# Running humanoid robot on spring blades

**Who needs it and why**
- Public universities and research institutes that study and teach legged running. They buy by tender, and offers are scored on price, running time and upkeep by the institute's own technicians.
- They need a complete humanoid that runs, lands hard and is ready again the same day.

**What it must do**
- Run on spring blades, with 21 powered axes in legs, waist, arms and neck.
- Take a vertical landing of 1070 N on one foot.
- Carry 2 kg in each hand. A person places the object, so powered grasping isn't needed.
- Run for 2 hours on a charge, from a 58 V battery.

**Size and mass**
- 32 kg.
- At most 1.5 m tall, and 0.5 m wide with the arms hanging, to fit the transport case.

**Surroundings**
- Dry sports halls and running tracks, with dust and grit.
- No cable may hang outside, where it could catch on test rigs.
- Every site has an overhead hoist for starting, testing and parking.

**Safety**
- The motors can be stopped both at the robot and from a distance.
- One failed switch must not defeat a stop.
- The computer keeps running through a stop, so that no data is lost.

**Upkeep**
- Battery and running blades can be changed on site with hand tools.

**Volume and cost**
- 100 robots a year.
- Cost to make: at most 45,000 euros each. Shapes will change between tenders, so money tied up in tooling counts against an offer.

## Design

## What a landing asks of the leg

The 1070 N landing sizes the legs. I take it on the front of the foot, with the shin leaning and the contact 45 mm behind the knee: 1070 × 0.045 = 48 N m at the knee. Hip pitch sees an estimated 66 N m.

Hip roll is harder. To keep the trunk level over one foot, it holds the body's load at the distance from hip to midline. That distance comes from what must fit there:

- support boss and gap to the midline: 7.5 mm
- hip pitch drive: 76.5 mm
- half the hip link, with the roll drive in it: 52 mm

The sum is 136 mm, and 1070 × 0.136 = 146 N m. Leaving the unused 7 mm boss off the pitch drive's cover would still ask 138 N m and add another cover type, so I keep 136.

## Spending 21 axes

Each leg gets hip pitch, hip roll, thigh yaw and knee. Each arm gets three shoulder axes, elbow and wrist. Waist has one and neck two: 8 + 10 + 1 + 2 = 21. The blade replaces a powered ankle.

| Choice | Option | At the brief's limits | Result |
|---|---|---|---|
| Leg drive | Planetary, 22.1:1 | 6.6 N m × 22.1 = 146 N m before losses | chosen, 135 N m peak |
| | Strain wave, 100:1 | rotor inertia felt at the joint is (100/22.1)² = 20 times as high | resists being turned by a landing |
| | No gearing | 135/6.6 = 20 times the motor torque | too heavy |
| Blade | 7075 plate, 7.94 mm | 280 MPa, 0.92 kg | chosen |
| | Steel at 600 MPa | 5.4 mm thick, 1.9 times the mass | too heavy |
| | Carbon laminate | about 0.4 kg lighter at equal thickness | needs moulds and lay-up; loses on cost |
| Shells | Printed nylon | no tooling | chosen |
| | Moulded | one mould per shape for 100 robots a year | loses on cost |

## The blade

With the shin upright, the blade bends most at the back of its large curve, 154 mm behind the contact. There 1070 × 0.154 = 165 N m acts on a section 56 mm wide and 7.94 mm thick: 165,000 / (56 × 7.94² / 6) = 280 MPa. Plate of 6.35 mm would reach 438 MPa, too near 7075's yield of about 500 MPa for a part loaded at every step. Deflection is an estimated 31 mm.

Four M6 screws hold the blade's root to the shin bracket. An M5 screw ties its upper bend to the bracket's truss. A separate heel leaf gives the robot something to stand on.

## Three drives for 17 joints

| Drive | Joints | Body, mm | Rated / peak, N m |
|---|---|---|---|
| A | hip pitch, hip roll, knee | 80 × 76.5 | 40 / 135 |
| B | thigh yaw, waist | 80 × 77.7 | 22 / 75 |
| C | shoulder, elbow | 60 × 58 | 12 / 25 |

Bought 42 mm servos turn wrists and neck. A and B share reducer, bearings, driver board and cover, which keeps cost and spares down.

Hip roll and knee sit between two cheeks. A crossed-roller bearing locates the output, and a 6806 ball bearing supports the other end. Its outer ring slides, so the two don't fight. Thigh yaw and waist have no second cheek, so drive B has two crossed-roller bearings to share the bending. Hip pitch has no second cheek either and relies on one, which sees 1070 × 0.064 = 68 N m in a landing with the load under the hip, and 1070 × 0.072 = 77 N m with it at the midline; that is to be tested. A threaded collar clamps drive B to its tube, and four teeth back up the friction.

Greased O-rings keep grit out of the outputs of all 17 drives.

## Arms and hands

With the arm straight out, 2 kg sits 197 + 152 + 70 = 419 mm from the shoulder: 8.2 N m. The arm's own 2.8 kg at about 0.2 m adds 5.5 N m. The total of 13.7 N m is within peak but above the 12 N m rating.

In a landing the object weighs 2 × 1070/32 = 67 N. Shared by four fingers at a 50 mm lever, that is 0.8 N m each. Fingers are set by hand, and disc springs clamp their knuckles to hold an estimated 1.2 N m.

## Materials and processes at 100 a year

| Pieces | Material | Process and what it asks |
|---|---|---|
| Pelvis, hip links, hip cheeks, knee cheeks, shin brackets | 7075-T6 | milled; inside corners rounded for the cutter |
| Thighs, hip forks, pelvis rings, drive plates and flanges | 7075-T6 | turned, then milled and drilled |
| Blades | 7075-T6 plate | laser cut, rolled, edges ground |
| Heel leaves | 7075-T6 plate | laser cut |
| Torso plates | 6061-T6 | laser cut; holes, grooves and steps machined |
| Arm links | 6061-T6 | milled |
| Lifting bracket | steel | laser cut; screw holes countersunk |
| Cans, covers, waist column, knee and hip caps | 6061-T6 | turned; milled where needed |
| Shells, palms, fingers | PA12 | powder printed; body shells 2.5 mm thick |
| Soles | rubber | laser cut, bonded |
| Light guide and camera window | acrylic | laser cut; guide bent hot |

Motors, reducers, bearings, servos, battery, computer and camera are bought.

## Power and leads through hollow joints

Every powered joint has a hollow middle. The waist is the tightest: two 3.3 mm power wires and three 1.6 mm data pairs fill 38 % of its 8.8 mm liner. Leg fuses and plugs therefore sit below the waist, on a board in its column.

Two electronic switches lie in series in the motor supply. Each has its own control loop, with one contact of the stop button and one of the radio receiver. Either switch cuts the motors, and the computer's supply branches off before them.

## Building and servicing

1. Build and close the drives on the bench, except where a joint's leads go in later.
2. Fit pitch drives, hip board and waist column to the pelvis.
3. Build the legs aside, then hang them on the hip roll drives.
4. Add the torso frame with its electronics, shells and lifting bracket, then the head and the arms, threading leads as each joint closes.
5. With the battery in and its door shut, test both stops on the hoist.

## Check against the brief

| Target | Verdict |
|---|---|
| 21 axes | Met. |
| 1070 N landing | To be tested. Blade stress is 280 MPa. Hip roll's simple sum, 146 N m, exceeds its 135 peak; allowing for the stance leg's own mass, the estimate is 120. How far that mass relieves the joint has to be worked out before the test; above 135, hip roll needs a stronger motor and reducer. |
| 2 kg a hand | Met for short lifts: 13.7 N m against 25 peak. Missed for holding at full reach, where 12 is rated, and for landing with the arm straight out, where the object alone asks 67 × 0.419 = 28 N m. So the controller must carry with the upper arm down and the elbow bent, where the object asks 67 × 0.222 = 15 N m of 25 peak; the forearm's own share has to be added. The fingers' hold is to be tested. |
| 2 hours, 58 V | Voltage met. Running time to be tested: 58 V × 6 Ah / 2 h leaves 174 W on average for everything. What a run draws has to be worked out first; more needs a larger pack. Heat predicts a miss: a run asks an estimated 41 N m rms of hip roll, against 40 rated, so that drive needs better cooling or a higher-rated motor. |
| 32 kg | Missed. Head 0.6, torso 6.2, pelvis 4.8, legs 17.4 and arms 5.6 add up to an estimated 34.6 kg. Carbon blades would save only 0.8 of the 2.6 kg too many, and need moulds: would you accept 34.6? |
| 1.5 m tall | Met: about 1325 mm. |
| 0.5 m wide | Met: 432 mm over the shoulder guards. |
| Dust and grit | Missed: the cable ports in the drive covers are open. Grommets must close them, but leads leave some ports sideways and others endways, so the grommets' shapes have to be worked out. Drive outputs are sealed. The torso's fan slots are 3.2 mm wide and would let grit in, so the fans blow inward through mesh filters, which can be vacuumed through the slots. A closed frame in the back shell leads from the slots to each filter's rim. Without it, a gap of about 4 × 40 × 11 = 1760 mm² round each filter, against 5 × 24 × 3.2 = 384 mm² of slots, would let grit past and feed the fan warm air from the torso. What the filters cost in cooling is to be tested. |
| No hanging cables | Met: leads run through joints and links. A short bend shows behind each hip link and shoulder link, but doesn't hang. |
| Hoist | To be tested: a proof lift must show that bracket and torso frame hold. The hook goes into a 6 mm steel bracket on the back. Two M8 screws, tightened to 16 N m, clamp it with about 10 kN each, so it slips at 2 × 10,000 × 0.15 = 3000 N, against a weight of 34.6 × 9.81 = 339 N. Eye bolts in the same threads would be pulled across them, which bends each with 339 × 0.019 / 2 = 3.2 N m. The bracket stays 7 mm clear of the stop button, which stands 10 mm further out. |
| Stops | Layout meets it; function to be tested. |
| Battery and blades by hand tools | Met: four M3 screws and a plug; four M6 screws and one M5. Being ready again the same day isn't shown: charging time and the checks after a hard landing have to be worked out. |
| 100 a year, 45,000 euros | Not costed; the parts list has to be priced before release. Plate blades, printed shells and shared drive parts serve it. |

Limits and hazards of this design:

- Standing on one leg asks 34.6 × 9.81 × 0.136 = 46 N m of hip roll, against 40 rated, so its temperature limits the time. Lifting that limit needs a drive rated for 46, more than the 41 that a run asks.
- With the toe 175 mm behind the knee late in a push-off, the knee carries only 135/0.175 = 771 N. The hip lies further forward still, so hip pitch carries less. The force that a run needs at that moment has to be worked out; if it is higher, the stride must be shortened.
- Blade fatigue life is unproven, and a break means a fall. Cycling at 1070 N must set a safe interval for changing blades.
- There are no brakes. A stopped robot goes slack, hence the hoist. Away from it, a fence must keep people clear of a fall; its distance has to be worked out from the running speed.
- With the head level, the collar limits its turn to 25° each way.
- Leads that twist in the joints wear and need replacing; a twisting test must set how often.

To the buyer: the model that follows doesn't have the grommets yet. Grommets, fence, blade interval, the hip roll drives, the costing and your answer on the mass all hold up its release.

design.py (build123d, millimetres) builds the pieces and their assembly, and ends with product, the parts list, where each made piece names the folder of its shop programs. Its other words: bodies: what moves as one, the first standing still; joins: how the copies of a body hold; joints: a tree, each at 0 in the pose drawn; stops: copies that meet at the end of a range; couples: gears, screws, belts and cables; followers: pushed along until they touch; springs: their two ends; cables: drawn only; order: each copy with the way it comes from, and how far; show: about six seconds of the product at work; yearly: how many are made in a year; spec: the ratings, loads, sizes and flows of such a product; drives: what moves each axis; tools: tool points with their payload; balances: it walks, flies, swims or balances. Part 1 of 5:

FILE: design.py
"""Running humanoid on spring blades, with 21 powered axes. Upright, x points to its left, y backward and z up."""

import math
from bisect import bisect
from collections import defaultdict, namedtuple
from dataclasses import dataclass, replace
from functools import cache
from itertools import accumulate

from build123d import *


# ---- Skeleton
HIP_X, THIGH = 136, 270
WAIST_Z = 196
SHOULDER_X, SHOULDER_Z = 165, 368
UPPER_ARM, FOREARM = 197, 152
NECK_Z = 468
PELVIS_HEIGHT, LEAN = 709.2, 25
POSE = {"waist": 0, "neck yaw": 0, "neck pitch": 0}
POSE |= {"left hip pitch": -14, "left hip roll": 0, "left thigh yaw": 0, "left knee": 31}
POSE |= {"right hip pitch": -65, "right hip roll": 1, "right thigh yaw": 3, "right knee": 101}
POSE |= {"left shoulder pitch": -13, "left shoulder roll": 1, "left arm yaw": -5, "left elbow": 134, "left wrist": -7}
POSE |= {"right shoulder pitch": 55, "right shoulder roll": 25, "right arm yaw": 4, "right elbow": 91, "right wrist": 8}
CURL = {"left": (18, 17, 22), "right": (22, 22, 24)}
THUMB_CURL = {"left": (34, 20), "right": (6, 10)}

# ---- Fits and fastenings
PRESS, CAP_PRESS = 0.02, 0.09  # interferences
PLAY, GAP, LEAD = 0.04, 0.5, 0.5  # slip fit, running gap, lead-in chamfer
WALL, SEAM, PRINT_GAP = 2.5, 0.15, 0.4  # shells
PITCH = {2.5: 0.45, 3: 0.5, 4: 0.7, 5: 0.8, 6: 1, 8: 1.25}
TAP_DRILL = {2.5: 2.05, 3: 2.5, 4: 3.3, 5: 4.2, 6: 5, 8: 6.8}
CLEARANCE = {2.5: 2.9, 3: 3.4, 4: 4.5, 5: 5.5, 6: 6.6, 8: 9}
HEAD = {2.5: 4.5, 3: 5.5, 4: 7, 5: 8.5, 6: 10}  # ISO 4762
COUNTERBORE = {2.5: 5, 3: 6, 4: 7.5, 5: 9.5, 6: 11}
SUNK_HEAD = 2.24  # ISO 10642, times the thread
LOCK_NUT = {3: (5.5, 2.4, 4), 5: (8, 4.7, 6.2)}  # ISO 10511: across flats, hexagon, height
PILLAR, STOUT_PILLAR, PILOT_HOLE, TAPPING, TAPPING_LENGTH = 9.5, 12, 2.4, 2.9, 16


@dataclass(frozen=True)
class Drive:
    """A hollow joint drive. Its output face is z = 0, and depths run back from there."""

    family: str
    d: float  # body
    bolts: float  # the case's circle of six screws
    bolt: float
    bolt_length: float
    face: float  # the output stands this far out of the case
    race: tuple  # crossed-roller bearing: bore, outside, width
    flange: float
    outs: float  # the output's circle of six screws
    out: float
    out_length: float
    grip: float  # of the link under their heads
    pilot: float
    dowel: tuple  # clocks the output: diameter, length
    gear: float  # ring gear's length
    gear_bore: float
    stages: int
    sun: tuple  # bore, shank, outside
    shaft: tuple  # bore, outside
    ball: tuple  # rotor bearing: name, inner ring, outside
    stator: tuple  # bore, outside
    tube: tuple  # bore, ground outside, outside as drawn
    codes: tuple  # outsides of the rotor's code disc and of the output's magnet
    bridge: tuple  # the phases' pads on the board: pitch, distance from the axis, hole
    thermistor: tuple  # its pads on the board
    headroom: float  # between board and cover
    port: tuple  # in the cover: width, depth
    cover_screw: float
    post_angles: tuple  # of the board's two screws
    flute: float  # the flutes' length
    stack: float
    size: str
    rated: float
    peak: float
    races: int = 1

    ratio = property(lambda s: round((1 + s.gear_bore / s.sun[2]) ** s.stages, 1))
    gland = property(lambda s: s.flange + 2 * CORD * (1 - SQUEEZE))
    nose = property(lambda s: s.flange + 2 * NOSE[0])  # of the front plate, round the O-ring's groove
    window = property(lambda s: s.nose + 0.4)  # a link's hole for it
    race_from = property(lambda s: s.face + SEAL_W)
    race_to = property(lambda s: s.race_from + s.races * (s.race[2] + SHIM) - SHIM)
    plate_end = property(lambda s: s.race_to + SPIGOT)
    gear_end = property(lambda s: s.plate_end + s.gear)
    boss = property(lambda s: s.sun[1] + 5)  # of the rotor, round the sun's shank
    boss_from = property(lambda s: s.gear_end - GEAR_WALL - GAP)
    stator_from = property(lambda s: s.gear_end + GAP + DISC_T)
    stator_to = property(lambda s: s.stator_from + s.stack + 2 * END_TURNS)
    ball_depths = property(lambda s: (s.stator_from + SHOULDER_T, s.stator_to + CAN_END - 1 - BALL_W))
    board_at = property(lambda s: s.stator_to + CAN_END + BOARD_GAP)
    code_end = property(lambda s: s.board_at - CHIP_T - AIR_GAP)
    magnet_end = property(lambda s: s.board_at + BOARD_T + MAGNET_OUT)
    bush = property(lambda s: 0.75 * s.pilot)
    liner = property(lambda s: (s.tube[0] - 0.1 - 2 * LINER_T, s.tube[0] - 0.1, s.magnet_end - MAGNET_LIP - TUBE_STOP + 1))  # bore, outside, length
    length = property(lambda s: s.board_at + BOARD_T + s.headroom + CAN_WALL)
    room = property(lambda s: s.d - 2 * CAN_WALL)
    board = property(lambda s: s.room - 3)
    # The places below are on the board, whose x and y they share with the can's end and the cover.
    board_plane = property(lambda s: Plane((0, 0, -s.board_at), (0, -1, 0), (0, 0, -1)))
    posts = property(lambda s: [polar(s.room / 2 - 5, angle) for angle in s.post_angles])
    lugs = property(lambda s: circle_of(s.room - 5, 3, 90))
    phase_pads = property(lambda s: [(k * s.bridge[0], s.bridge[1]) for k in (-1, 0, 1)])


# ---- Joint drives
SEAL_W, SPIGOT, END_TURNS, AIR_GAP, BALL_W, GEAR_WALL = 2, 2.8, 2, 0.4, 5, 1.5
NIP = 0.2  # plate and ring gear, flange and carrier stand so far apart, and their screws clamp the output bearing's rings
SHIM = 0.2  # between two output bearings; the inner one is picked to 0.01 from the steps measured on both, so that clamping loads no roller
BOARD_GAP, BOARD_T, CAN_WALL, CAN_END, CAN_LAP, COVER_LAP = 3, 1.6, 2, 3.5, 6.5, 2
DISC_T, SHOULDER_T, PILOT_H, DOWEL_OUT, TUBE_STOP = 2, 0.6, 2, 4, 3
CODE_T, MAGNET_T, MAGNET_LIP, MAGNET_OUT, CHIP_T, LUG_D, LINER_T = 1.3, 3, 1.2, 1.7, 1, 6.4, 0.2
CORD, SQUEEZE, SEAL_GROOVE, NOSE = 1.5, 0.08, (0.9, 1.85), (2.5, 2.2)  # the output's greased O-ring; its groove's front wall and width; the nose's wall and height
SUN_LUG = (4, 2)  # width and height of the two lugs on the sun's shank
OUT_ANGLES, DOWEL_ANGLE = (0, 50, 130, 180, 230, 310), 270  # the lead leaves the output between the screws at 50 and 130
CASE_DOWEL, CAN_SCREWS, CAN_SCREW_AT = (4, 22), (60, 180, 300), 2.8  # two dowels, pressed into a leg drive's ring gear, take its torque to the link
DOWEL_SLOT = (0.4, 12)  # they stand in radial slots of front plate and link, which only their pilots centre: room along a slot; its depth in size B
FLUTES, FLUTE_D, FLUTE_DEPTH = 14, 8, 0.8
SUPPORT, BOSS_BORE, BOSS_L = (30, 42, 7), 22, 6.5  # bearing 6806, and the cover's boss for it
HEAT_PAD, HEAT_PAD_Y = (40, 5, 1.2), 17.5  # between a leg driver's transistors and the cover; 1.5 thick when free
TERMINALS, BUS_PLUGS = [(18.5, -15.5), (-18.5, -15.5)], [(0, -28.3), (0, -15.6)]  # leg driver: plus and minus; CAN toward the port and toward the tube
TERMINAL_SCREWS, TERMINAL_HOLE, TERMINAL, TERMINAL_PINS = (4, 3), {4: 4.3, 3: 3.2}, (7, 3), (8.3, 1.1, 2.5, 1.85)  # plus on M4, minus on M3; a terminal's side and height; its pins' circle, side, length and holes
RING_LUG, BARREL, WAVE_WASHER, WAVE_T = (6.6, 0.8), (2.3, 3.9, 6, 11), {4: 9, 3: 7}, 0.5  # a lug's width and thickness; its barrel's bore, outside, start and end
PORT_LUG, TUBE_WIRES = 30, [(1.45, 2.2), (0, -0.6), (-1.45, 2.2)]  # the slant of the lugs that point to the port; where plus, CAN and minus enter the tube
SHIELD_T, HOOD_D, COMB, PINCH = 0.8, 12, (20, 25, -3), 0.2  # the terminal guard's wall, its windows in the cover, its comb's bore, outside and end, and what that takes off each wire
LEG_WIRE, WAIST_WIRE, ARM_WIRE = (2.7, 1.6), (2.1, 1.6), (1.3, 1.3)  # over the insulation: power (2.5, 1.5 and 0.5 mm2), CAN pair
ARM_PLUGS = [(0, -19), (-15.25, 0)]  # arm driver: the mouths of inlet and outlet
# Legs: module 0.5, suns of 34 teeth, four planets of 46, rings of 126, twice: 22.1 to 1. Arms: 36, 24 and 84, three times: 37 to 1.
A = Drive(family="Leg", d=80, bolts=73, bolt=4, bolt_length=25, face=6, race=(50, 66, 8), flange=56, outs=36, out=6, out_length=20, grip=5, pilot=22, dowel=(5, 16),
          gear=16.2, gear_bore=63, stages=2, sun=(12, 16, 17), shaft=(13, 17), ball=("6803", 19.9, 26), stator=(34, 64), tube=(9.3, 11, 11.112), codes=(34, 17),
          bridge=(13, 24, 3), thermistor=(-24, 9), headroom=6.9, port=(24, 14), cover_screw=16, post_angles=(0, 180), flute=38, stack=18, size="A", rated=40, peak=135)
B = replace(A, flute=22, stack=11, size="B", rated=22, peak=75, races=2, out_length=30, grip=5.5, dowel=(5, 24))  # has no support bearing, so two output bearings share the bending
C = Drive(family="Arm", d=60, bolts=53, bolt=3, bolt_length=20, face=5, race=(35, 46, 5), flange=38, outs=26, out=4, out_length=16, grip=4, pilot=14, dowel=(3, 16),
          gear=15.2, gear_bore=42, stages=3, sun=(9, 12, 18), shaft=(10, 12), ball=("6801", 14.9, 21), stator=(27, 45), tube=(6.2, 7.8, 7.938), codes=(29, 13),
          bridge=(9, 18, 1.6), thermistor=(19, 7), headroom=3.4, port=(18, 11), cover_screw=12, post_angles=(0, 150), flute=22, stack=8, size="C", rated=12, peak=25)
SERVO_D, SERVO_L, SERVO_FLANGE, SERVO_OUTS, SERVO_BACKS, SERVO_PILOT, SERVO_PLATE = 42, 45, 31, 24, 32, 12, 5
NECK_BUSH = (10, SERVO_PILOT - PLAY, 4)

# ---- Pelvis and waist
PELVIS_D, PELVIS_HALF, RING_D, PITCH_X = 99, 52, 105, 84
PELVIS_BORE, PAD_Z, PAD_HALF, PAD_HOLE, RING_BOLTS, RING_GRIP = 83, 54, 33, 36, 91, 8
COLUMN_D, FOOT_D, FOOT_T, FOOT_SCREWS = 85, 112, 6, (44, 24)
COLUMN_WINDOW = (22, 64, 102, 6)  # in front and behind, under the belly: half width, sill, top, corner
HIP_BOARD, HIP_BOARD_SCREWS, HIP_BOARD_WAY, HIP_SPACER = 78, 68, (7, 18, 9), 6  # it stands in the column's foot, and the legs' plugs come up through two openings
HIP_SOCKETS = {"trunk": (0, 23, 0), "left leg": (10.5, -23, 0), "right leg": (-10.5, -23, 180), "waist": (-15, 16, -90)}  # x, y, and where plus points
HIP_BUSES = {"trunk": (0, -14), "left leg": (10.5, -31.5), "right leg": (-10.5, -31.5), "waist": (-24, 13)}
HIP_FUSES, XT30, XT60 = {"left leg": (28, -2), "right leg": (-28, -2)}, 5, 7.2  # the holders' pegs; the plugs' pitches
COLLAR_D, COLLAR_L = 88, 19
COLLAR_THREAD, THREAD_PITCH, RELIEF, SPANNER_HOLE = 85, 1, 2.5, 4  # the collar is a union nut; 160 N m on a four-pin spanner clamp with 12 kN
LOCK_SCREW, LOCK_DOG, LOCK_ANGLE = (4, 6), (2.5, 1.25), 15  # two dog-point set screws then pin it to the front plate
SEAT_RIM, TEETH, TOOTH_W, TOOTH_ROOM = (83.6, 3), (60, 120, 240, 300), 12, 0.2  # the rim that it clamps: outside, thickness; the tube's teeth, and their room in that rim

# ---- Hip
HIP_DISC, HIP_DISC_T, HIP_RING, HIP_WEB, CRADLE_END, REAR_RING = 92, 5, 86, 34, 26, (88, 12)
ROLL_Y, FORK_FRONT, FORK_BALL, FORK_R, FORK_TOP, FORK_BLEND, YAW_Z = -31, -44, 52, 32, -46, 5, -62
HIP_CHEEK_D, HIP_CHEEK_T = 82, 10.5
HIP_CHEEK_SCREWS, HIP_CHEEK_FOOT, HIP_CHEEK_GRIP = (12, -54), 37.5, 8.5
HIP_WAY, HIP_SLEEVE = (-46.1, ROLL_Y - 6), (7, 8, 15, 37)  # the lead's holes in link and fork; their liners: bore, outside, both lengths
HIP_CAP, KNEE_CAP = (52, 49, 5, 3), (74, 60, 7, 0)  # outside, spigot, dome, flat rim
CAP_SEAT, CAP_RIM = 1.5, 1.8

# ---- Thigh and knee
NECK_R, KNEE_R, KNEE_HALF, KNEE_BALL, FLARE_ANGLE = 36, 46, 52, 64, 40
HUB_R, HUB_HALF, TONGUE, TONGUE_END = 45, 26, 16, (36, 44)  # the tongue ends higher at the back, where the shin folds in
KNEE_ARCH = [(14, 30), (10, 52, 4.5)]  # the recess in the tongue's front, over the hub
HUB_SPIGOT, KNEE_X, KNEE_SCREWS = 86, 34, [(18, 57), (-18, 57), (11, 70), (-11, 70)]
KNEE_DOWELS, KNEE_WAY, KNEE_GROOVE = [(21, 66), (-21, 66)], 49.5, (8.6, 6)
FLARE_R = (KNEE_BALL * math.cos(math.radians(FLARE_ANGLE)) - NECK_R) / (1 - math.cos(math.radians(FLARE_ANGLE)))
FLARE_Z = (KNEE_BALL + FLARE_R) * math.sin(math.radians(FLARE_ANGLE))

BLADE_T, SEAT_Y, BLADE_TOP = 7.94, -42, -30  # a landing bends it 31 and stresses it to 280 MPa
BLADE_PATH = [(112, 0), (170, 38), (70, 0), (95, -125), (60, 0), (85, -72)]  # a straight's length, or an arc's radius and turn
BLADE_WIDTHS = [(76, -150), (56, -290)]  # width, height
TOE_R, HEEL_T, HEEL_L, HEEL_W, HEEL_R = 6, 7.94, 198, 50, 12
TOE_SOLE, HEEL_SOLE = (10, 44), (2, 44, 120)  # level with each other; the toe's runs round the rocker to the tip
TOE_CURVE = (BLADE_PATH[-1][0] + BLADE_T / 2, -BLADE_PATH[-1][1])
BLADE_SCREWS, HEEL_SCREWS, TRUSS_BOLT = (18, -44, -94), (14, 44), 24
TRUSS_HALF, TRUSS_RAIL, SEAT_T, SEAT_END = 10, 13.5, 12, -125
TRUSS = [(-5, -38), (8, -72, 40), (62, -112, 36), (24, -212, 60)]
WINDOW = [(-18, -72, 20), (54, -113, 29), (36, -161, 4.2), (-24, -146, 4.2)]

# ---- Torso frame
PLATE_T, FLOOR_T, SIDE_X, FRAME_FRONT, FRAME_BACK = 6.35, 10, 64.5, -70, 46
SHELF_Z, DECK_Z, DECK_T, DECK_BAR, LIFT_X = 282, 378, 6, (34, 62, 16), 30
LIFT_PLATE, LIFT_T = [(18, 366, 8), (26, 358, 8), (42, 358, 11), (42, 382, 11), (20, 382, 8), (20, 422, 19)], 6  # arched over the stop button
LIFT_EYE, LIFT_SPACER = (20, 402), (8.4, 16, 12)  # the hook's hole: diameter, height; the spacers: bore, outside, length
FRAME_SCREWS, TAB_Z, TAB_Y, BACK_Z = (-42, 28), (225, 305), 7, 300
DECK_SCREWS = [(-45, DECK_Z - DECK_T / 2), (43, DECK_Z - DECK_BAR[2] / 2)]
FLOOR_MID, SHELF_MID = WAIST_Z + 4.5, SHELF_Z + PLATE_T / 2
BATTERY, COMPUTER, CONVERTER, RECEIVER, FAN = (112, 122, 74), (100, 80, 32), (58, 26, 13), (44, 20, 12), (40, 10, 32)
RESISTOR, RESISTOR_AT, CHARGE_SOCKET = (56, 26, 16), (15, -55), (-17, 22, 12)  # the brake resistor; the pack's socket: x, height, diameter
LEAD_GROOVE, LEAD_COVER = (11, 7), (13, 1)  # under the pack: width, depth; half width, thickness
TRUNK_WIRE, TRUNK_GRIP = 3.3, (-34, -24, 3.8)  # 4 mm2, over the insulation; the cover's two jaws: from, to, depth
BATTERY_FRONT, FAN_AT, FILTER_T, STOP_AT = -64, (28, 62, 313), 3, (-14, 341)  # each fan clamps a filter to the back
FOAM, BATTERY_BUTTON, BATTERY_PLUG = (12, 60, 3), (11, 22, 10), 56  # a strip; the button's diameter, height and length; the plug's height
POWER_BOARD, POWER_HOLES, SPACER = (104, 93), 45, 4
FUSE_PEG, TRUNK_PITCH = (14.8, 78.4), 7.5  # of the battery's fuse holder; of the trunk's spring terminal
SOCKETS = {"battery": (0, 82), "trunk": (0, 29), "left arm": (44, 30), "right arm": (-44, 30), "neck": (44, 56), "converter": (-42, 52), "computer": (-14, 87), "buses": (-30, 87),
           "stop": (26, 86), "light": (44, 78), "brake": (27, 66), "left leg": (16, 18), "waist": (-16, 18), "right leg": (-24, 18)}  # the last three carry only CAN
CAN_SOCKET = 8  # above the power socket of each arm and of the neck
CUP_D, CUP_FOOT, CUP_FOOT_T, CUP_BOLTS = 65, 77, 4, 71

# ---- Arm links
ARM_PITCH_X, ARM_ROLL_Y, ARM_RING, ARM_CHEEK_T, ARM_CHEEK_R = -42, -29, 66, 9, 25
ARM_BASE, ARM_BASE_T, ARM_CHEEK_SCREWS, CAP_SCREWS, ARM_CRADLE, ARM_CRADLE_END = -42, 7.5, 13, (6, -32), 24, 19
ARM_WAY, ARM_SLEEVE = (-C.d / 2 - 4, ARM_ROLL_Y - 5), (4, 5, 12, 21)
ARM_YAW_Z = ARM_BASE - GAP - C.length
ELBOW_X, ARM_FOOT_T, ARM_WEB, ARM_PILLARS = 29, 8, (20, 28), [(9, -125), (-9, -125)]
FORE_T, FORE_WEB, FORE_HALF, FORE_JOG, FORE_PILLARS = 8, (15, 21), 11, 40, [(0, -66), (0, -86)]
WRIST_D, WRIST_L = 38, 16
GUARD_PIVOT, GUARD_PIN, GUARD_EYE, GUARD_LUG = (-5, 47), (6, 35), 5.5, 14  # the guard hangs from a post on the shoulder link, and the arm lifts it
POST_HALF, POST_SLOT, POST_SCREWS, POST_GRIP = 13.5, 10, (-31, 8), 5.5
WIRE, COIL_R, COILS, COIL_PITCH, SPRING_LEGS, PRELOAD = 1.3, 4.3, 12, 1.45, (11, 13), 60  # the guard's torsion spring
SKID, SKID_R = (43.5, -68), 3.5  # inside the guard's lip; it slides on the arm
HEAD_BAR, HEAD_PILLARS = (-18, -12, 26, 54), [(14, 44), (-20, 44)]

# ---- Shells: rows of place, two widths across, two depths, fullness, widest line
CHEST = [(130, -60, 60, -104, 56, (3.5, 2.4), 0), (190, -85, 85, -132, 66, (3.5, 2.3), 0), (247, -99, 99, -152, 72, (3.5, 2.3), 0), (300, -106, 106, -128, 76, (3.5, 2.2), 0),
         (345, -116, 116, -104, 74, (3.5, 2.3), 0), (385, -118, 118, -80, 67, (3.5, 2.25), 0), (410, -110, 110, -56, 54, (3, 2), 0), (421, -84, 84, -37, 46, (2.6, 2), 0), (431, -50, 50, -19, 36, (2.2, 2.2), 0)]
KEEL, BREAST, RIB_CORNER, THROAT = (0, -146, 247), (67, -118, 261), (39, -87, 142), (0, -94, 356)
CHEST_FACETS = [(KEEL, BREAST, THROAT), (KEEL, (0, -102, 139), RIB_CORNER)]
GROOVE = (1.4, 0.7)  # the shells' seams and creases: width, depth
RIB_LINES = [[(39, 144), (64, 260), (69, 300)], [(45, 144), (71, 261), (76, 300)], [(72.5, 265), (96, 286)]]  # from the front
YOKE_LINE = [(82, -74), (96, -48), (103, -14), (104, 20), (98, 60)]  # from above
CHEST_SIDE, ARMHOLE, CHEST_HEM = 112, 76, [(-110, 136), (-86, 142), (-30, 190)]
DOOR, DOOR_TAB, DOOR_RIB = (58, 205, 291), (18, 195), 36
TAB_T, TAB_HALF, LIFT_HOLE = 4, 12, 17
BADGE, BADGE_Z, BADGE_T, BADGE_RIM = [(0, 23), (8, 19), (17, 18), (17, -4, 20), (0, -24)], 281, 3, 2.5
BELLY = [(14, -52, 52, -56, 58, 2.4, 0), (50, -62, 62, -65, 61, 2.4, 0), (72, -65, 65, -70, 61, 2.4, 0), (102, -63, 63, -79, 56, 2.4, 0), (134, -68, 68, -89, 55, 2.3, 0), (162, -68, 68, -79, 55, 2.2, 0), (193, -55, 55, -56, 53, 2, 0)]
BELLY_HEM, BELLY_PILLARS = [(20, 24, 16), (42, 60, 20), (80, 70)], [(x, z) for x in (-52, 52) for z in (90, 150)]
PANEL_LINE, HEM_LINE = [(16, 54), (21, 76), (29, 100), (40, 123), (57, 140), (72, 162)], [(21, 38), (35, 62), (50, 70), (72, 75)]  # from the front
BELLY_FACET = ((20, -58, 25), (31, -82, 134), (62, -36, 100))
COLLAR = [(388, -64, 64, -76, 56, 2.4, -8), (420, -68, 68, -78, 58, 2.4, -8), (462, -66, 66, -76, 60, 2.4, -8)]
COLLAR_RIM, COLLAR_WALL, THROAT_D, THROAT_TOP = [(-90, 384), (17, 440, 30), (70, 443)], 9, 70, 416
NAPE_SWEEP = [(0, 428), (48.5, 428), (57, 445), (0, 445)]
COLLAR_POSTS, CHIN_SWEEP = [(46, 4), (-46, 4), (0, 42)], [(105, 18), (98, 36), (84, 46), (0, 46)]
HEAD_MID = -15
SKULL = [(398, -28, 28, -82, 10, (2.2, 1.8), HEAD_MID), (420, -46, 46, -88, 28, (2.2, 1.8), HEAD_MID), (445, -57, 57, -93, 44, (2.3, 1.9), HEAD_MID), (472, -62, 62, -97, 55, (2.4, 2.1), HEAD_MID),
         (495, -64, 64, -98, 61, (2.4, 2.2), -6), (581, -64, 64, -96, 64, (2.4, 2.3), 14)]
CROWN, DOME_POWER, JAW, RELIEF_T = 70, 2.3, ((-85, 408), (55, 452)), 1.5
NAPE = [(34, 445), (43, 454, 8), (56, 454), (56, 445)]  # squares the helmet's rim behind the neck
CREST = [(27, 487), (32, 530), (25, 600)]
EAR = [(-76, 380), (-56, 492, 60), (-28, 524, 50), (46, 538, 12), (50, 600), (100, 600), (100, 380)]
JOWL = ((38, -28, 425), (58, -28, 434), (38, 22, 443))
CHEEK = ((22, -90, 466), (12, -84, 412), (52, -58, 462))
TEMPLE, TEMPLE_R = ((53, -108, 492), (73, -44, 580)), 30
LIGHT, LIGHT_H = [(0, 470), (13, 470), (22, 475), (47, 482)], (4.2, 6.5)
VISOR, VISOR_Y, VISOR_T, LENS = [(12, 476), (25, 483), (25, 487)], -90, 2, (9, 482, 7)
CAMERA, CAMERA_Y, CAMERA_FOOT, CAMERA_EARS = (64, 16, 10), -68, -3.5, 8.5  # the last two are heights from its lenses
LIGHT_BOARD, LIGHT_SCREWS = [(29, -11, 2), (48, 8, 2), (48, 20, 1.5), (20, 11), (12, 7, 4)], [(24, -6), (-24, -6)]
LIGHT_Y, LIGHT_Z, LED_GAP, DIFFUSER = -58, LIGHT[0][1], 1, (0.4, 1.2)  # the board's face and zero; from there to the guide; the diffuser outside and inside the skin
GUIDE_T, GUIDE_BEND, GUIDE_DEPTH, GUIDE_LEDGE = 3, 4.5, 35.5, (10, -78, -94)  # the ledge's half width, back and front
GUIDE_FLATS = [(11.8, 34, 29), (8.7, 30.5, -11), (24.5, 8.5, 0)]  # from the middle: width, depth at the outer end, and the bend there
GUARD = [(-84, -44, 44, -46, 45, 3.4, -12), (-52, -44, 44, -46, 46, 3.4, -12), (-20, -44, 44, -46, 50, 3.8, -12), (8, -43, 43, -46, 51, 3.8, -12), (28, -37, 37, -46, 44, 3.2, -12), (44, -31, 31, -44, 31, 2.8, -12), (62, -14, 14, -36, 9, 2.4, -12)]
GUARD_EDGE, GUARD_NOTCH = [(-3, 66), (1, 44, 14), (-4, 28), (23, -18), (33, -54, 30), (42.5, -72), (52, -82)], 62
GUARD_BAND, GUARD_RIDGE = [(28, -16), (39, -50), (42.5, -57), (55, -70)], [(12, 52), (22, 34), (21, 10), (16, -26), (4, -52)]  # from the front; from the side
GUARD_HALF, SHOULDER_CAP, CAP_DRUM, SKIRT = 44.5, (58, 3.5), 23, (19, -50, 2)
BICEPS = [(51, -39, 40, -39, 39, 2.2, 0), (75, -40, 40, -40, 40, 2.3, 0), (110, -39, 40, -39, 40, 2.5, 0), (140, -37, 39, -37, 40, 2.7, 0), (158, -33, 35, -33, 37, 2.7, 0)]
BICEPS_LINES = [(15, -54), (15, -109)], [(-9, -60), (-9, -120)]  # from the front; from the side
ELBOW_R, ELBOW_IN, CREASE = 34, -39.5, 22.3
CUFF = [(-50, -104), (50, -146), (50, -170), (-50, -170)]
BRACER = [(-56, 8, 26, -8, 45, 3, 0), (-45, -8, 34, -16, 48, 3, 0), (-24, -22, 40, -28, 50, 3, 0), (5, -29, 44, -38, 51, 3, 0), (42, -31, 43, -38, 49, 2.8, 0), (82, -30, 35, -33, 39, 2.5, 0), (120, -27, 28, -27, 29, 2.2, 0), (151, -26, 26, -26, 26, 2, 0)]
BRACER_X, BRACER_FROM, WRIST_RING = 41, 18, -146
BRACER_CREASE, BRACER_SEAM = [(-8, -144), (-4, -112), (-3.5, -69), (-1, -37), (0, -9)], [(-26, -46), (-12, -52), (7, -53), (23, -40), (35, -10)]  # from half behind; from behind

# ---- Hand
PALM = [(0.5, -25, 25, -25, 25, 2, 0), (20, -30, 29, -24, 23, 2.2, 0), (42, -38, 37, -20, 19, 2.8, 0), (62, -41, 40, -15, 15, 3.5, 0), (76, -40, 39, -12, 12, 4, 0)]
KNUCKLE_Z = 87
PEG, PEG_SEAT = (9, 11), 7
PHALANX = {"Finger long": 42, "Finger short": 30, "Fingertip": 26}
LONG, SHORT = ("Finger long", "Finger short", "Fingertip"), ("Finger short", "Finger short", "Fingertip")
FINGERS = {"index": (-29, SHORT), "middle": (-10, LONG), "ring": (9, LONG), "little": (28, SHORT)}
THUMB, THENAR = Pos(-12, -50, -48) * Rot(0, 8, 0), [(-4, -10, -8, 13), (-8, -30, -24, 14), (-11, -46, -37, 9)]  # x, y, z, radius
PALM_HEEL = [(-2, 22, -34, 9), (-3, 32, -58, 9), (-3, 40, -75.5, 8)]  # flares out beside the little finger
FURROWS, FURROW_D, FURROW_WALL = (-19.5, -0.5, 18.5), 4.5, 2  # in the back of the hand; a rib inside keeps the wall under each
FINGER_W, FINGER_H, FINGER_EDGE, FINGER_SWELL = 14, 15, 3.5, 1.5
KNUCKLE_R, FINGER_WEB, FLEXION, LAP_RELIEF = 6, 2.4, 80, (7.4, 0.2)  # the laps bear only outside their relief
KNUCKLE_WASHER, DISC_SPRINGS = (3.2, 9, 0.8), (3.2, 8, 1, 0.05)  # two nested springs: bore, outside, thickness, and their cone as fitted, of 0.2 when free

ALONG_X = Plane.YZ
FRONT_VIEW = Plane.XZ  # its own z points forward
HALF_BEHIND = ALONG_X.rotated((0, 0, 45))
UPRIGHT, HANGING = Plane((0, 0, 0), (0, 0, 1), (0, 1, 0)), Plane((0, 0, 0), (0, 0, -1), (1, 0, 0))
X, Y, Z = Vector(1, 0, 0), Vector(0, 1, 0), Vector(0, 0, 1)
CUT, COMMON = Mode.SUBTRACT, Mode.INTERSECT

# Where each drive's output face lies on the link that it turns.
HIP_PITCH_SEAT = Plane((PITCH_X - HIP_X, 0, 0), -Z, X)
HIP_ROLL_SEAT = Plane((0, ROLL_Y, 0), -X, -Y)
YAW_SEAT = Plane((0, 0, YAW_Z), -X, Z)
KNEE_SEAT = Plane((KNEE_X, 0, 0), Y, X)
WAIST_SEAT = Plane((0, 0, WAIST_Z), -X, Z)
ARM_PITCH_SEAT = Plane((ARM_PITCH_X, 0, 0), -Z, X)
ARM_ROLL_SEAT = Plane((0, ARM_ROLL_Y, 0), -X, -Y)
ARM_YAW_SEAT = Plane((0, 0, ARM_YAW_Z), -Y, -Z)
ELBOW_SEAT = Plane((ELBOW_X, 0, 0), Z, X)
WRIST_SEAT = Plane((0, 0, -FOREARM), X, -Z)
NECK_YAW_SEAT = Plane((0, 0, DECK_Z + SERVO_L), Y, Z)
NECK_PITCH_SEAT = Plane((SERVO_L / 2, 0, 0), Z, X)
HIP_CHEEK_Y, ARM_CHEEK_Y = ROLL_Y + A.length + GAP, ARM_ROLL_Y + C.length + GAP
INSIDE_X, FLOOR_TOP = SIDE_X - PLATE_T, WAIST_Z + FLOOR_T


# ======== Features

Arc = namedtuple("Arc", "u v radius")  # reaches u, v on an arc, which turns left if its radius is positive


def polar(radius, angle):
    return radius * math.cos(math.radians(angle)), radius * math.sin(math.radians(angle))


def circle_of(diameter, count, start=0):
    return [polar(diameter / 2, start + 360 * k / count) for k in range(count)]


def hexagon(flats):
    return outline(circle_of(flats / math.cos(math.pi / 6), 6))


def both_sides(half):
    """The corners of an outline that is symmetric about its second axis."""
    return half + [(-p[0], *p[1:]) for p in reversed(half) if p[0]]


def outline(corners):
    """A face through corners (u, v). A third number rounds the corner, or chamfers it if negative."""
    spots, stops = [Vector(c[0], c[1]) for c in corners], []
    for k, corner in enumerate(corners):
        here = spots[k]
        if isinstance(corner, Arc) or len(corner) == 2:
            stops.append((here, corner.radius if isinstance(corner, Arc) else 0))
            continue
        back, on = (spots[k - 1] - here).normalized(), (spots[(k + 1) % len(spots)] - here).normalized()
        size = corner[2]
        run = -size if size < 0 else size / math.tan(math.radians(back.get_angle(on)) / 2)
        stops += [(here + back * run, 0), (here + on * run, math.copysign(size, on.cross(back).Z) if size > 0 else 0)]
    with BuildSketch() as sketch:
        with BuildLine():
            for (start, _), (end, radius) in zip(stops[-1:] + stops, stops):
                if (end - start).length > 1e-6:
                    RadiusArc(start, end, -radius) if radius else Line(start, end)
        make_face()
    face = sketch.sketch.face()
    return face if face.normal_at().Z > 0 else -face


def box(u0, u1, v0, v1, radius=0):
    return outline([(u, v, radius) if radius else (u, v) for u, v in ((u0, v0), (u1, v0), (u1, v1), (u0, v1))])


def disc(diameter, u=0, v=0):
    return Face(Wire.make_circle(diameter / 2, Plane((u, v, 0))))


def blended(*faces, radius):
    """The faces as one, with its inside corners rounded for the cutter."""
    with BuildSketch() as sketch:
        add(list(faces))
        face = sketch.face()
        hollow = [v for v in face.vertices() if sum(face.is_inside(Vector(v) + Vector(*polar(0.2, 15 * k + 4))) for k in range(24)) > 12.5]
        if hollow:
            fillet(hollow, radius)
    return sketch.sketch.face()


def pocket(face, islands, radius=2.9):
    """The face less islands at its rim, with its corners rounded for the cutter."""
    with BuildSketch() as sketch:
        add(face)
        add(islands, mode=CUT)
        inner = sketch.faces().sort_by(SortBy.AREA)[-1]
        fillet([v for v in inner.vertices() if sum(inner.is_inside(Vector(v) + Vector(*polar(0.2, 15 * k + 4))) for k in range(24)) < 11], radius)
    return sketch.sketch.faces().sort_by(SortBy.AREA)[-1]


def prism(face, start, end, plane=Plane.XY, mode=Mode.ADD):
    return extrude(plane.offset(start) * face, end - start, dir=plane.z_dir, mode=mode)


def rod(diameter, start, end, plane=Plane.XY, mode=Mode.ADD):
    return prism(disc(diameter), start, end, plane, mode)


def turned(corners, plane=Plane.XY, mode=Mode.ADD):
    """Revolves corners (radius, height) about the plane's z axis."""
    section = outline(corners)
    revolve(plane * (Plane.XZ * section), Axis(plane.origin, plane.z_dir), mode=mode)
    return section, plane


def ring(bore, outside, start, end, edge=0.3):
    return [(r / 2, z, -edge) if edge else (r / 2, z) for r, z in ((bore, start), (outside, start), (outside, end), (bore, end))]


@dataclass(frozen=True)
class Bore:
    """A hole from its mouth along a direction."""

    at: Vector
    along: Vector
    d: float
    depth: float
    blind: bool = False
    thread: float = 0
    thread_depth: float = 0
    sink: float = 0  # countersink's diameter
    well: tuple = ()  # counterbore: diameter, depth
    fit: bool = False  # reamed or bored
    slot: tuple = ()  # milled to a dowel's slot, which lies this way

    def solid(self):
        if self.slot:
            r, half = self.d / 2, DOWEL_SLOT[0] / 2
            return Solid.extrude(Plane(self.at, self.slot, self.along) * outline([(half, -r), Arc(half, r, r), (-half, r), Arc(-half, -r, r)]), self.along * self.depth)
        r, mouth = self.d / 2, (self.thread or self.d) / 2
        corners = [(0, -0.3)]
        if self.well:
            corners += [(self.well[0] / 2, -0.3), (self.well[0] / 2, self.well[1]), (mouth, self.well[1])]
        elif self.sink:
            corners += [(self.sink / 2 + 0.3, -0.3), (mouth, self.sink / 2 - mouth)]
        else:
            corners += [(mouth, -0.3)]
        if self.thread and self.blind:
            corners += [(mouth, self.thread_depth), (r, self.thread_depth)]
        corners += [(r if self.blind else mouth, self.depth)]
        if self.fit and self.blind:  # the drill goes 1 deeper than the reamer
            corners += [(r - 0.1, self.depth), (r - 0.1, self.depth + 1)]
        corners += [(0, corners[-1][1] + 0.6 * corners[-1][0] * self.blind)]
        return Solid.revolve(Plane.XZ * outline(corners), 360, Axis.Z).moved(Location(Plane(self.at, z_dir=self.along)))


def mouths(plane, spots, height, way):
    return [(plane.from_local_coords((u, v, height)), plane.z_dir * way) for u, v in spots]


def radial(radius, height, angles, plane=Plane.XY):
    return [(plane.from_local_coords((*polar(radius, a), height)), plane.origin - plane.from_local_coords((*polar(1, a), 0))) for a in angles]


def drilled(places, d, depth, **more):
    return [Bore(Vector(at), Vector(along).normalized(), d, depth, **more) for at, along in places]


def cleared(places, screw, depth, grip=None):
    return drilled(places, CLEARANCE[screw], depth, well=(COUNTERBORE[screw], depth - grip) if grip else ())


def countersunk(places, screw, depth, below=0.0):
    return drilled(places, CLEARANCE[screw], depth, sink=SUNK_HEAD * screw + 2 * below)


def tapped(places, screw, depth, through=False):
    return drilled(places, TAP_DRILL[screw], depth if through else depth + 3 * PITCH[screw], blind=not through, thread=screw, thread_depth=depth)


def reamed(places, d, depth, blind=False):
    return drilled(places, d, depth, blind=blind, fit=True, sink=d + 2 * (LEAD if d > 8 else 0.3))


def drill(holes):
    add([hole.solid() for hole in holes], mode=CUT)


def finished(builder, holes=(), lathe=None):
    """The piece, with its holes and its turned section for the programs."""
    part = builder.part
    part.holes, part.lathe = list(holes), lathe
    return part


def output_circle(s):
    return [polar(s.outs / 2, angle) for angle in OUT_ANGLES]


def output_dowel(s):
    return [polar(s.outs / 2, DOWEL_ANGLE)]


def case_dowels(s):
    return circle_of(s.bolts, 2) if s.family == "Leg" else []


def dowel_slots(s, seat, height, way, depth):
    return drilled(mouths(seat, case_dowels(s), height, way), CASE_DOWEL[0] + PLAY, depth, slot=tuple(seat.x_dir))


def plate_screws(s, height):
    """Two screws keep a drive together until its link's six clamp it."""
    return mouths(Plane.XY, circle_of(s.bolts - 1, 2, 60), height, -1)


def lock_screws(count, height):
    return mouths(Plane.XY, circle_of(B.bolts, count, LOCK_ANGLE), height, -1)


def output_holes(s, seat, thick, sunk=0.0):
    """A link's holes for a drive's output: pilot, six screws and a dowel."""
    screws = cleared(mouths(seat, output_circle(s), thick, -1), s.out, thick, s.grip)
    dowel = drilled(mouths(seat, output_dowel(s), thick, -1), s.dowel[0] + 0.02, thick, fit=True)
    return screws + dowel + reamed(mouths(seat, [(0, 0)], 0, 1), s.pilot, thick - sunk)


def case_holes(s, seat):
    """A link's holes for a drive's case: six countersunk screws, and a leg drive's two dowels."""
    return countersunk(mouths(seat, circle_of(s.bolts, 6, 30), -1, -1), s.bolt, s.face - 1) + dowel_slots(s, seat, -1, -1, s.face - 1)


def servo_holes(seat, case=False):
    """A bracket's holes for a servo's output or for the back of its case."""
    if case:
        return cleared(mouths(seat, circle_of(SERVO_BACKS, 4, 45), -SERVO_L - SERVO_PLATE, 1), 3, SERVO_PLATE) + reamed(mouths(seat, [(0, 0)], -SERVO_L, -1), SERVO_PILOT, SERVO_PLATE)
    return cleared(mouths(seat, circle_of(SERVO_OUTS, 6), SERVO_PLATE, -1), 3, SERVO_PLATE) + reamed(mouths(seat, [(0, 0)], 0, 1), SERVO_PILOT, SERVO_PLATE)


# ======== Lofts


def section(x, y0, y1, z0, z1, n, mid, side):
    """The outline across X at x: y0 to y1 wide at height mid, z0 to z1 high. n: 2 an ellipse, 3 full, 6 nearly square."""
    y, half, edges = (y0 + y1) / 2, (y1 - y0) / 2, []
    for high, power in zip((z1 - mid, z0 - mid), n):
        turns = [k * math.pi / 200 for k in range(201)]
        rise = [abs(math.sin(t)) ** (2 / power) if 0 < k < 200 else 0 for k, t in enumerate(turns)]
        fine = [(y + half * math.copysign(abs(math.cos(t)) ** (2 / power), math.cos(t)), mid + high * r) for t, r in zip(turns, rise)]
        run = [0, *accumulate(map(math.dist, fine, fine[1:]))]
        spots = [(bisect(run, s := run[-1] * k / 12) - 1, s) for k in range(1, 12)]
        points = [fine[0], *([p + (q - p) * (s - run[i]) / (run[i + 1] - run[i]) for p, q in zip(fine[i], fine[i + 1])] for i, s in spots), fine[-1]]
        ways = [Vector(0, 0, way * high).normalized() * (run[-1] / 12) for way in (1, -1)]
        edges.append(Edge.make_spline([Vector(x, *p) for p in points], ways, parameters=list(range(13)), scale=False))
    return Wire([edges[side < 0], Edge.make_line((x, y0, mid), (x, y1, mid))] if side else edges)


def domed(row, depth):
    """Rows that close an end over depth."""
    x, y0, y1, z0, z1, n, mid = row
    y = (y0 + y1) / 2
    return [(x + depth * (1 - (1 - f ** DOME_POWER) ** (1 / DOME_POWER)), y + (y0 - y) * f, y + (y1 - y) * f, mid + (z0 - mid) * f, mid + (z1 - mid) * f, n, mid) for f in (0.08, 0.2, 0.3, 0.4, 0.5, 0.6, 0.7, 0.8, 0.87, 0.93, 0.97, 0.99, 1)]


def even(rows):
    """Rows at even steps, on curves that pass through the given ones and never overshoot them."""
    flat = [(*r[:5], *(r[5] if isinstance(r[5], tuple) else (r[5], r[5])), r[6]) for r in rows]
    steps = [math.hypot(b[0] - a[0], max(abs(v - u) for u, v in zip(a[1:5], b[1:5]))) for a, b in zip(flat, flat[1:])]
    rates = [[(v - u) / h for u, v in zip(a, b)] for a, b, h in zip(flat, flat[1:], steps)]
    slopes = [rates[0], *([2 * p * q / (p + q) if p * q > 0 else 0 for p, q in zip(a, b)] for a, b in zip(rates, rates[1:])), rates[-1]]
    out, count = [], min(max(round(sum(steps) / 15), 8), 24)
    for i in range(count):
        s, k = i * sum(steps) / (count - 1), 0
        while k < len(steps) - 1 and s > steps[k]:
            s, k = s - steps[k], k + 1
        t, h = s / steps[k], steps[k]
        r = [(1 + 2 * t) * (1 - t) ** 2 * a + t * (1 - t) ** 2 * h * p + t * t * (3 - 2 * t) * b + t * t * (t - 1) * h * q for a, b, p, q in zip(flat[k], flat[k + 1], slopes[k], slopes[k + 1])]
        out.append((*r[:5], (r[5], r[6]), r[7]))
    return out


def body(rows, at, wall=0.0, side=0, dome=0):
    """A smooth solid through rows. With wall: the room inside it, which runs past open ends. side: only the half above or below the widest line."""
    if wall:
        near = [(rows[max(k - 1, 0)], rows[min(k + 1, len(rows) - 1)]) for k in range(len(rows))]
        rows = [(r[0], *(r[i] + wall * math.hypot(1, (b[i] - a[i]) / (b[0] - a[0])) * (1 if i % 2 else -1) for i in range(1, 5)), *r[5:]) for r, (a, b) in zip(rows, near)]
    past = math.copysign(1, wall) * bool(wall)
    first, last = (rows[0][0] - past, *rows[0][1:]), (rows[-1][0] + (-wall if dome else past), *rows[-1][1:])
    rows = even([first, *rows[1:-1], *(domed(last, wall - dome)[::-1] if dome else [last])])
    return Solid.make_loft([at * section(*r[:6], r[6] - side * past, side) for r in rows])


def facet(corners, inside, wall=0.0):
    """Trims the piece to the side of a plane on which the point inside lies, and by wall further."""
    a, b, c = map(Vector, corners)
    normal = (b - a).cross(c - a).normalized()
    normal *= math.copysign(1, normal.dot(a - Vector(inside)))
    prism(box(-600, 600, -600, 600), -wall, 300, Plane(a, z_dir=normal), CUT)


def stripe(points, smooth=True):
    """A groove's face along points."""
    spots = [Vector(p) for p in points]
    across = [(spots[min(k + 1, len(spots) - 1)] - spots[max(k - 1, 0)]).normalized().cross(Z) * GROOVE[0] / 2 for k in range(len(spots))]
    left, right = ([spot + step * way for spot, step in zip(spots, across)] for way in (1, -1))
    with BuildSketch() as sketch:
        with BuildLine():
            for side in (left, right):
                Spline(side) if smooth else Polyline(side)
            Line(left[0], right[0])
            Line(left[-1], right[-1])
        make_face()
    return sketch.sketch.face()


def either_side(points):
    return [stripe([(way * u, v) for u, v in points]) for way in (1, -1)]


def grooves(core, *views):
    """Cuts the skin down to a core. A view is faces, the two ends of their reach, and their plane."""
    for faces, start, end, plane in views:
        for face in faces:
            with BuildPart(mode=Mode.PRIVATE) as skin:
                prism(face, start, end, plane)
                add(core, mode=CUT)
            add(skin.part, mode=CUT)


def pillars(places, start, end, diameter=PILLAR, mode=CUT):
    add([Solid.make_cylinder(diameter / 2, abs(end - start), Plane(Vector(at) + along * min(start, end), z_dir=along)) for at, along in places], mode=mode)


def screw_tubes(places, grip, head=7):
    """Holes for screws whose heads lie grip short of the places and whose points go on along them."""
    pillars(places, -grip - 1, 1, CLEARANCE[3])
    pillars(places, -grip - 150, -grip, head)


def mirrored(piece):
    with BuildPart() as part:
        add(piece)
        mirror(about=Plane.YZ, mode=Mode.REPLACE)
    return part.part


# ======== Joint drives


def teeth(width, inside):
    """Where a tube's teeth stand, between the screws of a drive's front plate."""
    return [Rot(0, 0, angle) * box(inside, COLLAR_D, -width / 2, width / 2, 1.65) for angle in TEETH]


def seal_groove(s):
    """The heights of its two walls."""
    front = NOSE[1] - SEAL_GROOVE[0] - s.face
    return front, front - SEAL_GROOVE[1]


def make_front_plate(s):
    """A wall parts the O-ring from the bearing. Size B's has a notched rim, by which the collar holds it on its tube; its holes for the lock screws are drilled through the tightened collar."""
    seat, end, screws = (s.race[1] - PRESS) / 2, NIP - s.plate_end, mouths(Plane.XY, circle_of(s.bolts, 6, 30), -s.face, -1)
    rim, under, top, (front, back) = SEAT_RIM[0] / 2, -s.face - SEAT_RIM[1], NOSE[1] - s.face, seal_groove(s)
    throat, relief, step = s.flange / 2 + 0.15, sum(s.race[:2]) / 4 + 0.5, 0.4 - s.race_from
    if s is B:
        holes = countersunk(screws, s.bolt, -end - s.face, 0.15) + drilled(lock_screws(2, -s.face), LOCK_DOG[0] + 0.1, 2, blind=True)
        holes += drilled(mouths(Plane.XY, case_dowels(s), -s.face, -1), CLEARANCE[CASE_DOWEL[0]], -end - s.face - DOWEL_SLOT[1], blind=True)
    else:
        holes = cleared(screws, s.bolt, -end - s.face) + countersunk(plate_screws(s, -s.face), 2.5, -end - s.face, 0.15)
    holes += dowel_slots(s, Plane.XY, end, 1, DOWEL_SLOT[1] if s is B else -end - s.face)
    shoulder = [(rim, -s.face, -0.3), (rim, under, -0.3), (s.d / 2, under)] if s is B else [(s.d / 2, -s.face, -LEAD)]
    with BuildPart() as part:
        lathe = turned([(throat, top, -0.2), (s.nose / 2, top, -0.3), (s.nose / 2, -s.face), *shoulder, (s.d / 2, end, -0.3), (seat, end, -0.3), (seat, -s.race_from), (relief, -s.race_from), (relief, step), (throat, step)])
        rod(s.gland, back, front, mode=CUT)
        for notch in teeth(TOOTH_W + TOOTH_ROOM, s.d / 2 - 2.2) * (s is B):
            prism(notch, under - 0.3, 0, mode=CUT)
        drill(holes)
    return finished(part, holes, lathe)


def make_output_flange(s):
    """The cable tube is pressed in from behind and the bush glued in from the front, each up to a shoulder. The O-ring runs on its hard-anodised rim. Its pilots and its dowel slip into link and carrier."""
    back, bore, seat, pilot = s.race[2] - s.race_to, s.tube[0] / 2 + 0.3, (s.tube[1] - PRESS) / 2, (s.pilot - PLAY) / 2
    hub = (s.race[0] + PRESS / 2) / 2
    step = [(hub, -s.race_from), (hub, back, -0.3)] if s.races > 1 else []
    holes = cleared(mouths(Plane.XY, output_circle(s), 0, -1), s.out, -back) + reamed(mouths(Plane.XY, output_dowel(s), 0, -1), s.dowel[0] - PRESS, -back)
    with BuildPart() as part:
        lathe = turned([(bore, 1 - TUBE_STOP), (s.bush / 2, 1 - TUBE_STOP), (s.bush / 2, PILOT_H, -0.3), (pilot, PILOT_H, -LEAD), (pilot, 0), (s.flange / 2, 0, -0.3), (s.flange / 2, 1 - s.race_from), (s.flange / 2 - 0.3, -s.race_from), *step,
                        (pilot, back), (pilot, back - 3, -LEAD), (seat, back - 3, -LEAD), (seat, -TUBE_STOP), (bore, -TUBE_STOP)])
        drill(holes)
    return finished(part, holes, lathe)


def make_cable_bush(s):
    """Flares where the lead turns out of the output."""
    bore, outside, foot = s.liner[0] / 2, s.bush / 2 - 0.1, 1 - TUBE_STOP
    with BuildPart() as part:
        turned([(bore, foot), (outside, foot), (outside, PILOT_H), (outside - 1, PILOT_H), (bore, foot + 1)])
    return part.part


def make_rotor_shaft(s):
    """The magnets' disc lies toward the gears, so that the stator's leads go straight back to the board."""
    nose, front, back = -s.boss_from, -s.gear_end - GAP, -s.stator_from
    bore, socket, seat, spigot, rim = s.shaft[0] / 2, (s.sun[1] + PLAY) / 2, (s.shaft[1] + PRESS / 2) / 2, s.stator[1] / 2 + AIR_GAP - PLAY / 2, s.room / 2 - 2
    holes = drilled(mouths(Plane.XY, circle_of(0.74 * s.stator[1], 6), front, -1), 6 if s is C else 10, DISC_T)
    with BuildPart() as part:
        lathe = turned([(socket, nose, -0.3), (s.boss / 2, nose, -0.3), (s.boss / 2, front), (rim, front, -0.3), (rim, back + SHOULDER_T), (spigot, back + SHOULDER_T), (spigot, back), (seat + 1.2, back),
                        (seat + 1.2, back - SHOULDER_T), (seat, back - SHOULDER_T), (seat, -s.code_end, -0.3), (bore, -s.code_end), (bore, back + GAP), (socket, back + GAP)])
        prism(box(-20, 20, -(SUN_LUG[0] + PLAY) / 2, (SUN_LUG[0] + PLAY) / 2), nose - SUN_LUG[1] - 0.2, nose + 1, mode=CUT)
        drill(holes)
    return finished(part, holes, lathe)

def make_cable_tube(s):
    with BuildPart() as part:
        turned(ring(*s.tube[:2], MAGNET_LIP - s.magnet_end, -TUBE_STOP, 0))
    return part.part


def flutes(s, plane, start, end):
    """All round but at the port."""
    for spot in circle_of(s.d + FLUTE_D - 2 * FLUTE_DEPTH, FLUTES, -90)[1:]:
        prism(disc(FLUTE_D, *spot), start, end, plane, CUT)


def can_screws(s, radius):
    return radial(radius, CAN_SCREW_AT - s.gear_end, CAN_SCREWS)


def make_can(s):
    """The motor's housing: the stator sits on its hub, the rotor's bearings in it, and the board on its end."""
    mouth, (front, back), floor, end = CAN_LAP - s.gear_end, s.ball_depths, -s.stator_to, -s.board_at
    outside, inside, lap, seat, land, hub = s.d / 2, s.room / 2, s.room / 2 - PLAY, (s.ball[2] + PRESS) / 2, s.ball[2] / 2 - 1, s.stator[0] - PLAY
    holes = countersunk(can_screws(s, outside), 2.5, CAN_WALL + 0.5, 0.15) + tapped(mouths(s.board_plane, s.posts + s.lugs, 0, -1), 2.5, floor - end, through=True)
    holes += drilled(mouths(s.board_plane, [*s.phase_pads, s.thermistor], -BOARD_GAP, -1), s.bridge[2] + 2, CAN_END)
    pads = [disc(LUG_D, *spot) for spot in s.posts + s.lugs]
    with BuildPart() as part:
        lathe = turned([(inside, mouth, -0.3), (outside, mouth, -0.3), (outside, end + COVER_LAP + SEAM, -0.3), (lap, end + COVER_LAP + SEAM), (lap, end, -0.3),
                        (seat, end), (seat, -back), (land, -back), (land, -front - BALL_W), (seat, -front - BALL_W), (seat, -front, -0.3), (inside, -front)])
        prism(disc(s.room - 1) - disc(hub), floor + END_TURNS, mouth, mode=CUT)
        prism(disc(s.room - 1) - disc(hub + 3), floor, mouth, mode=CUT)
        prism(pocket(disc(s.board - 2), pads), -BOARD_GAP, 1, s.board_plane, CUT)
        flutes(s, s.board_plane, s.length - s.board_at - s.flute, 1)
        drill(holes)
    return finished(part, holes, lathe)


def heat_land():
    width, height, _ = HEAT_PAD
    return box(-width / 2, width / 2, HEAT_PAD_Y - height / 2, HEAT_PAD_Y + height / 2, 1)


def make_cover(s):
    """Comes off in place, and lays the board's terminals open. Its boss carries a support bearing; a leg drive's land cools the transistors, and its windows take the guard's hoods."""
    height, outside, inside, boss = s.length - s.board_at, s.d / 2, s.room / 2, (SUPPORT[0] + PRESS / 2) / 2
    holes = countersunk(mouths(Plane.XY, s.lugs, height, -1), 2.5, height, 0.15) + drilled(mouths(Plane.XY, TERMINALS * (s.family == "Leg"), height, -1), HOOD_D, CAN_WALL + 0.3)
    bay = pocket(disc(s.room - 1), [disc(LUG_D, *spot) for spot in s.lugs])
    with BuildPart() as part:
        lathe = turned([(inside, -COVER_LAP, -0.3), (outside, -COVER_LAP, -0.3), (outside, height, -1), (boss + 1.5, height), (boss + 1.5, height + GAP), (boss, height + GAP), (boss, height + GAP + BOSS_L, -LEAD),
                        (BOSS_BORE / 2, height + GAP + BOSS_L, -LEAD), (BOSS_BORE / 2, 0), (inside, 0)])
        prism(bay, -1, BOARD_T + CHIP_T + HEAT_PAD[2], mode=CUT)
        prism(bay - heat_land() if s.family == "Leg" else bay, -1, height - CAN_WALL, mode=CUT)
        prism(box(-s.port[0] / 2, s.port[0] / 2, -outside - 9, s.port[1] - outside, 3), BOARD_T, height + 1, mode=CUT)
        flutes(s, Plane.XY, -COVER_LAP - 1, height + 1)
        drill(holes)
    return finished(part, holes, lathe)


def make_heat_pad():
    with BuildPart() as part:
        prism(heat_land(), BOARD_T + CHIP_T, BOARD_T + CHIP_T + HEAT_PAD[2])
    return part.part


def terminal_pins(places):
    return [(x + u, y + v) for x, y in places for u, v in circle_of(TERMINAL_PINS[0], 4, 45)]


def make_driver_board(s):
    face = pocket(disc(s.board), [disc(LUG_D + 1, *spot) for spot in s.lugs])
    terminals = [disc(TERMINAL_HOLE[d], *spot) for d, spot in zip(TERMINAL_SCREWS, TERMINALS)] + [disc(TERMINAL_PINS[3], *spot) for spot in terminal_pins(TERMINALS)]
    with BuildPart() as part:
        prism(face - [disc(s.codes[1] + 1.5), *(disc(2.7, *spot) for spot in s.posts), *(disc(s.bridge[2], *spot) for spot in s.phase_pads), *terminals * (s.family == "Leg")], 0, BOARD_T)
    return part.part


def make_terminal(d):
    """A tapped brass block on four solder pins."""
    (side, height), (_, pin, length, _) = TERMINAL, TERMINAL_PINS
    with BuildPart() as part:
        prism(box(-side / 2, side / 2, -side / 2, side / 2) - disc(d), 0, height)
        for u, v in terminal_pins([(0, 0)]):
            prism(box(u - pin / 2, u + pin / 2, v - pin / 2, v + pin / 2), -length, 0)
    return part.part


def make_ring_lug(d):
    """Points along x. Its tongue lies under z = 0, the height of its wire, so that two lie back to back."""
    (width, thick), (bore, outside, start, end) = RING_LUG, BARREL
    with BuildPart() as part:
        prism(disc(width) + box(0, start + 0.5, -outside / 2 + 0.2, outside / 2 - 0.2) - disc(TERMINAL_HOLE[d]), -thick, 0)
        prism(disc(outside) - disc(bore), start, end, ALONG_X)
    return part.part


def along_wire(start, end):
    """On a leg driver, at the height of the wires: x runs from a terminal or plug toward a place."""
    return Plane((*start, BOARD_T + TERMINAL[1] + RING_LUG[1]), Vector(end) - Vector(start), Z)


def port_wires(reach):
    """Where plus, CAN and minus are, on their way out of the port, at that distance from the axis."""
    x, y = TERMINALS[0]
    return [(k * (x - (reach + y) * math.tan(math.radians(PORT_LUG))), -reach) for k in (1, 0, -1)]


def wire_planes(way):
    """Plus, CAN and minus of the lead that goes to the "port" or into the "tube"."""
    return [along_wire(*ends) for ends in zip((TERMINALS[0], BUS_PLUGS[way == "tube"], TERMINALS[1]), TUBE_WIRES if way == "tube" else port_wires(A.d))]


def make_terminal_guard():
    """Lines the cover over all that is live, with a hood over each screw. Its comb stands on the board and grips the wires that twist in the tube."""
    ceiling, roof, (x, y), (bore, outside, end) = BOARD_T + A.headroom, A.length - A.board_at, TERMINALS[0], COMB
    port, edge = (A.port[0] / 2, A.port[1] - A.d / 2), x + HOOD_D / 2 + 1
    plan = outline(both_sides([(outside / 2, end), (edge, y + 5, 4), (edge, y - 5, 4), (x, port[1] - 2, 2), (port[0], port[1] - 2), (port[0], port[1] - 0.5)])) - disc(bore)
    with BuildPart() as part:
        prism(plan & disc(outside), BOARD_T, ceiling)
        for plane, d in zip(wire_planes("tube"), (*LEG_WIRE, LEG_WIRE[0])):
            half, foot = (d - PINCH) / 2, BOARD_T - plane.origin.Z
            prism(outline(both_sides([(half + 0.5, foot), (half, foot + 1), (half, d / 2 + 0.1)])), 0, 20, Plane(plane.origin, plane.y_dir, plane.x_dir), CUT)
        prism(plan, ceiling - SHIELD_T, ceiling)
        for spot in TERMINALS:
            turned([(0, ceiling), (HOOD_D / 2 - 0.15, ceiling), (HOOD_D / 2 - 0.15, roof, -0.3), (0, roof)], Plane(Vector(spot)))
            prism(disc(HOOD_D - 0.3 - 2 * SHIELD_T, *spot), ceiling - SHIELD_T, roof - SHIELD_T, mode=CUT)
    return part.part


def shim(inner):
    """Bore, outside and thickness."""
    bore, outside, _ = B.race
    return (bore + 0.1, bore + 7, SHIM) if inner else (outside - 7, outside - 0.1, SHIM)


def make_race(bore, outside, width, inner, split=None):
    """One ring of a bearing, standing on z = 0."""
    split = split or (bore + outside) / 2 - 0.3
    with BuildPart() as part:
        turned(ring(bore, split, 0, width) if inner else ring(split + 0.6, outside, 0, width))
    return part.part


def make_o_ring(s):
    with BuildPart() as part:
        Torus((s.flange + CORD) / 2, CORD / 2)
    return part.part


def make_sleeve(bore, outside, length):
    with BuildPart() as part:
        turned(ring(bore, outside, 0, length, 0))
    return part.part


def ring_gear_holes(s):
    depth = s.gear - CAN_LAP - 1.5
    case = drilled(mouths(Plane.XY, circle_of(s.bolts, 6, 30), -s.plate_end, -1), TAP_DRILL[s.bolt], depth + 0.2, blind=True, thread=s.bolt, thread_depth=depth)
    return case + tapped(plate_screws(s, -s.plate_end), 2.5, 7) + tapped(can_screws(s, (s.room - PLAY) / 2), 2.5, 6.5, through=True)


def make_ring_gear(s):
    front, back, spigot, lap, bore = -s.plate_end, -s.gear_end, s.race[1] / 2, (s.room - PLAY) / 2, s.gear_bore / 2
    with BuildPart() as part:
        turned([(spigot - 2.2, front + SPIGOT), (spigot, front + SPIGOT, -0.3), (spigot, front), (s.d / 2, front, -0.3), (s.d / 2, back + CAN_LAP, -0.3), (lap, back + CAN_LAP), (lap, back, -0.3),
                (s.boss / 2 + 1, back), (s.boss / 2 + 1, back + GEAR_WALL), (bore, back + GEAR_WALL), (bore, front + SPIGOT - 1.2), (spigot - 2.2, front + SPIGOT - 1.2)])
        drill(ring_gear_holes(s) + drilled(mouths(Plane.XY, case_dowels(s), front, -1), CASE_DOWEL[0] - PRESS, 7))
    return part.part


def carrier_holes(s):
    return tapped(mouths(Plane.XY, output_circle(s), -s.race_from - NIP, -1), s.out, s.race[2] + 1.5)
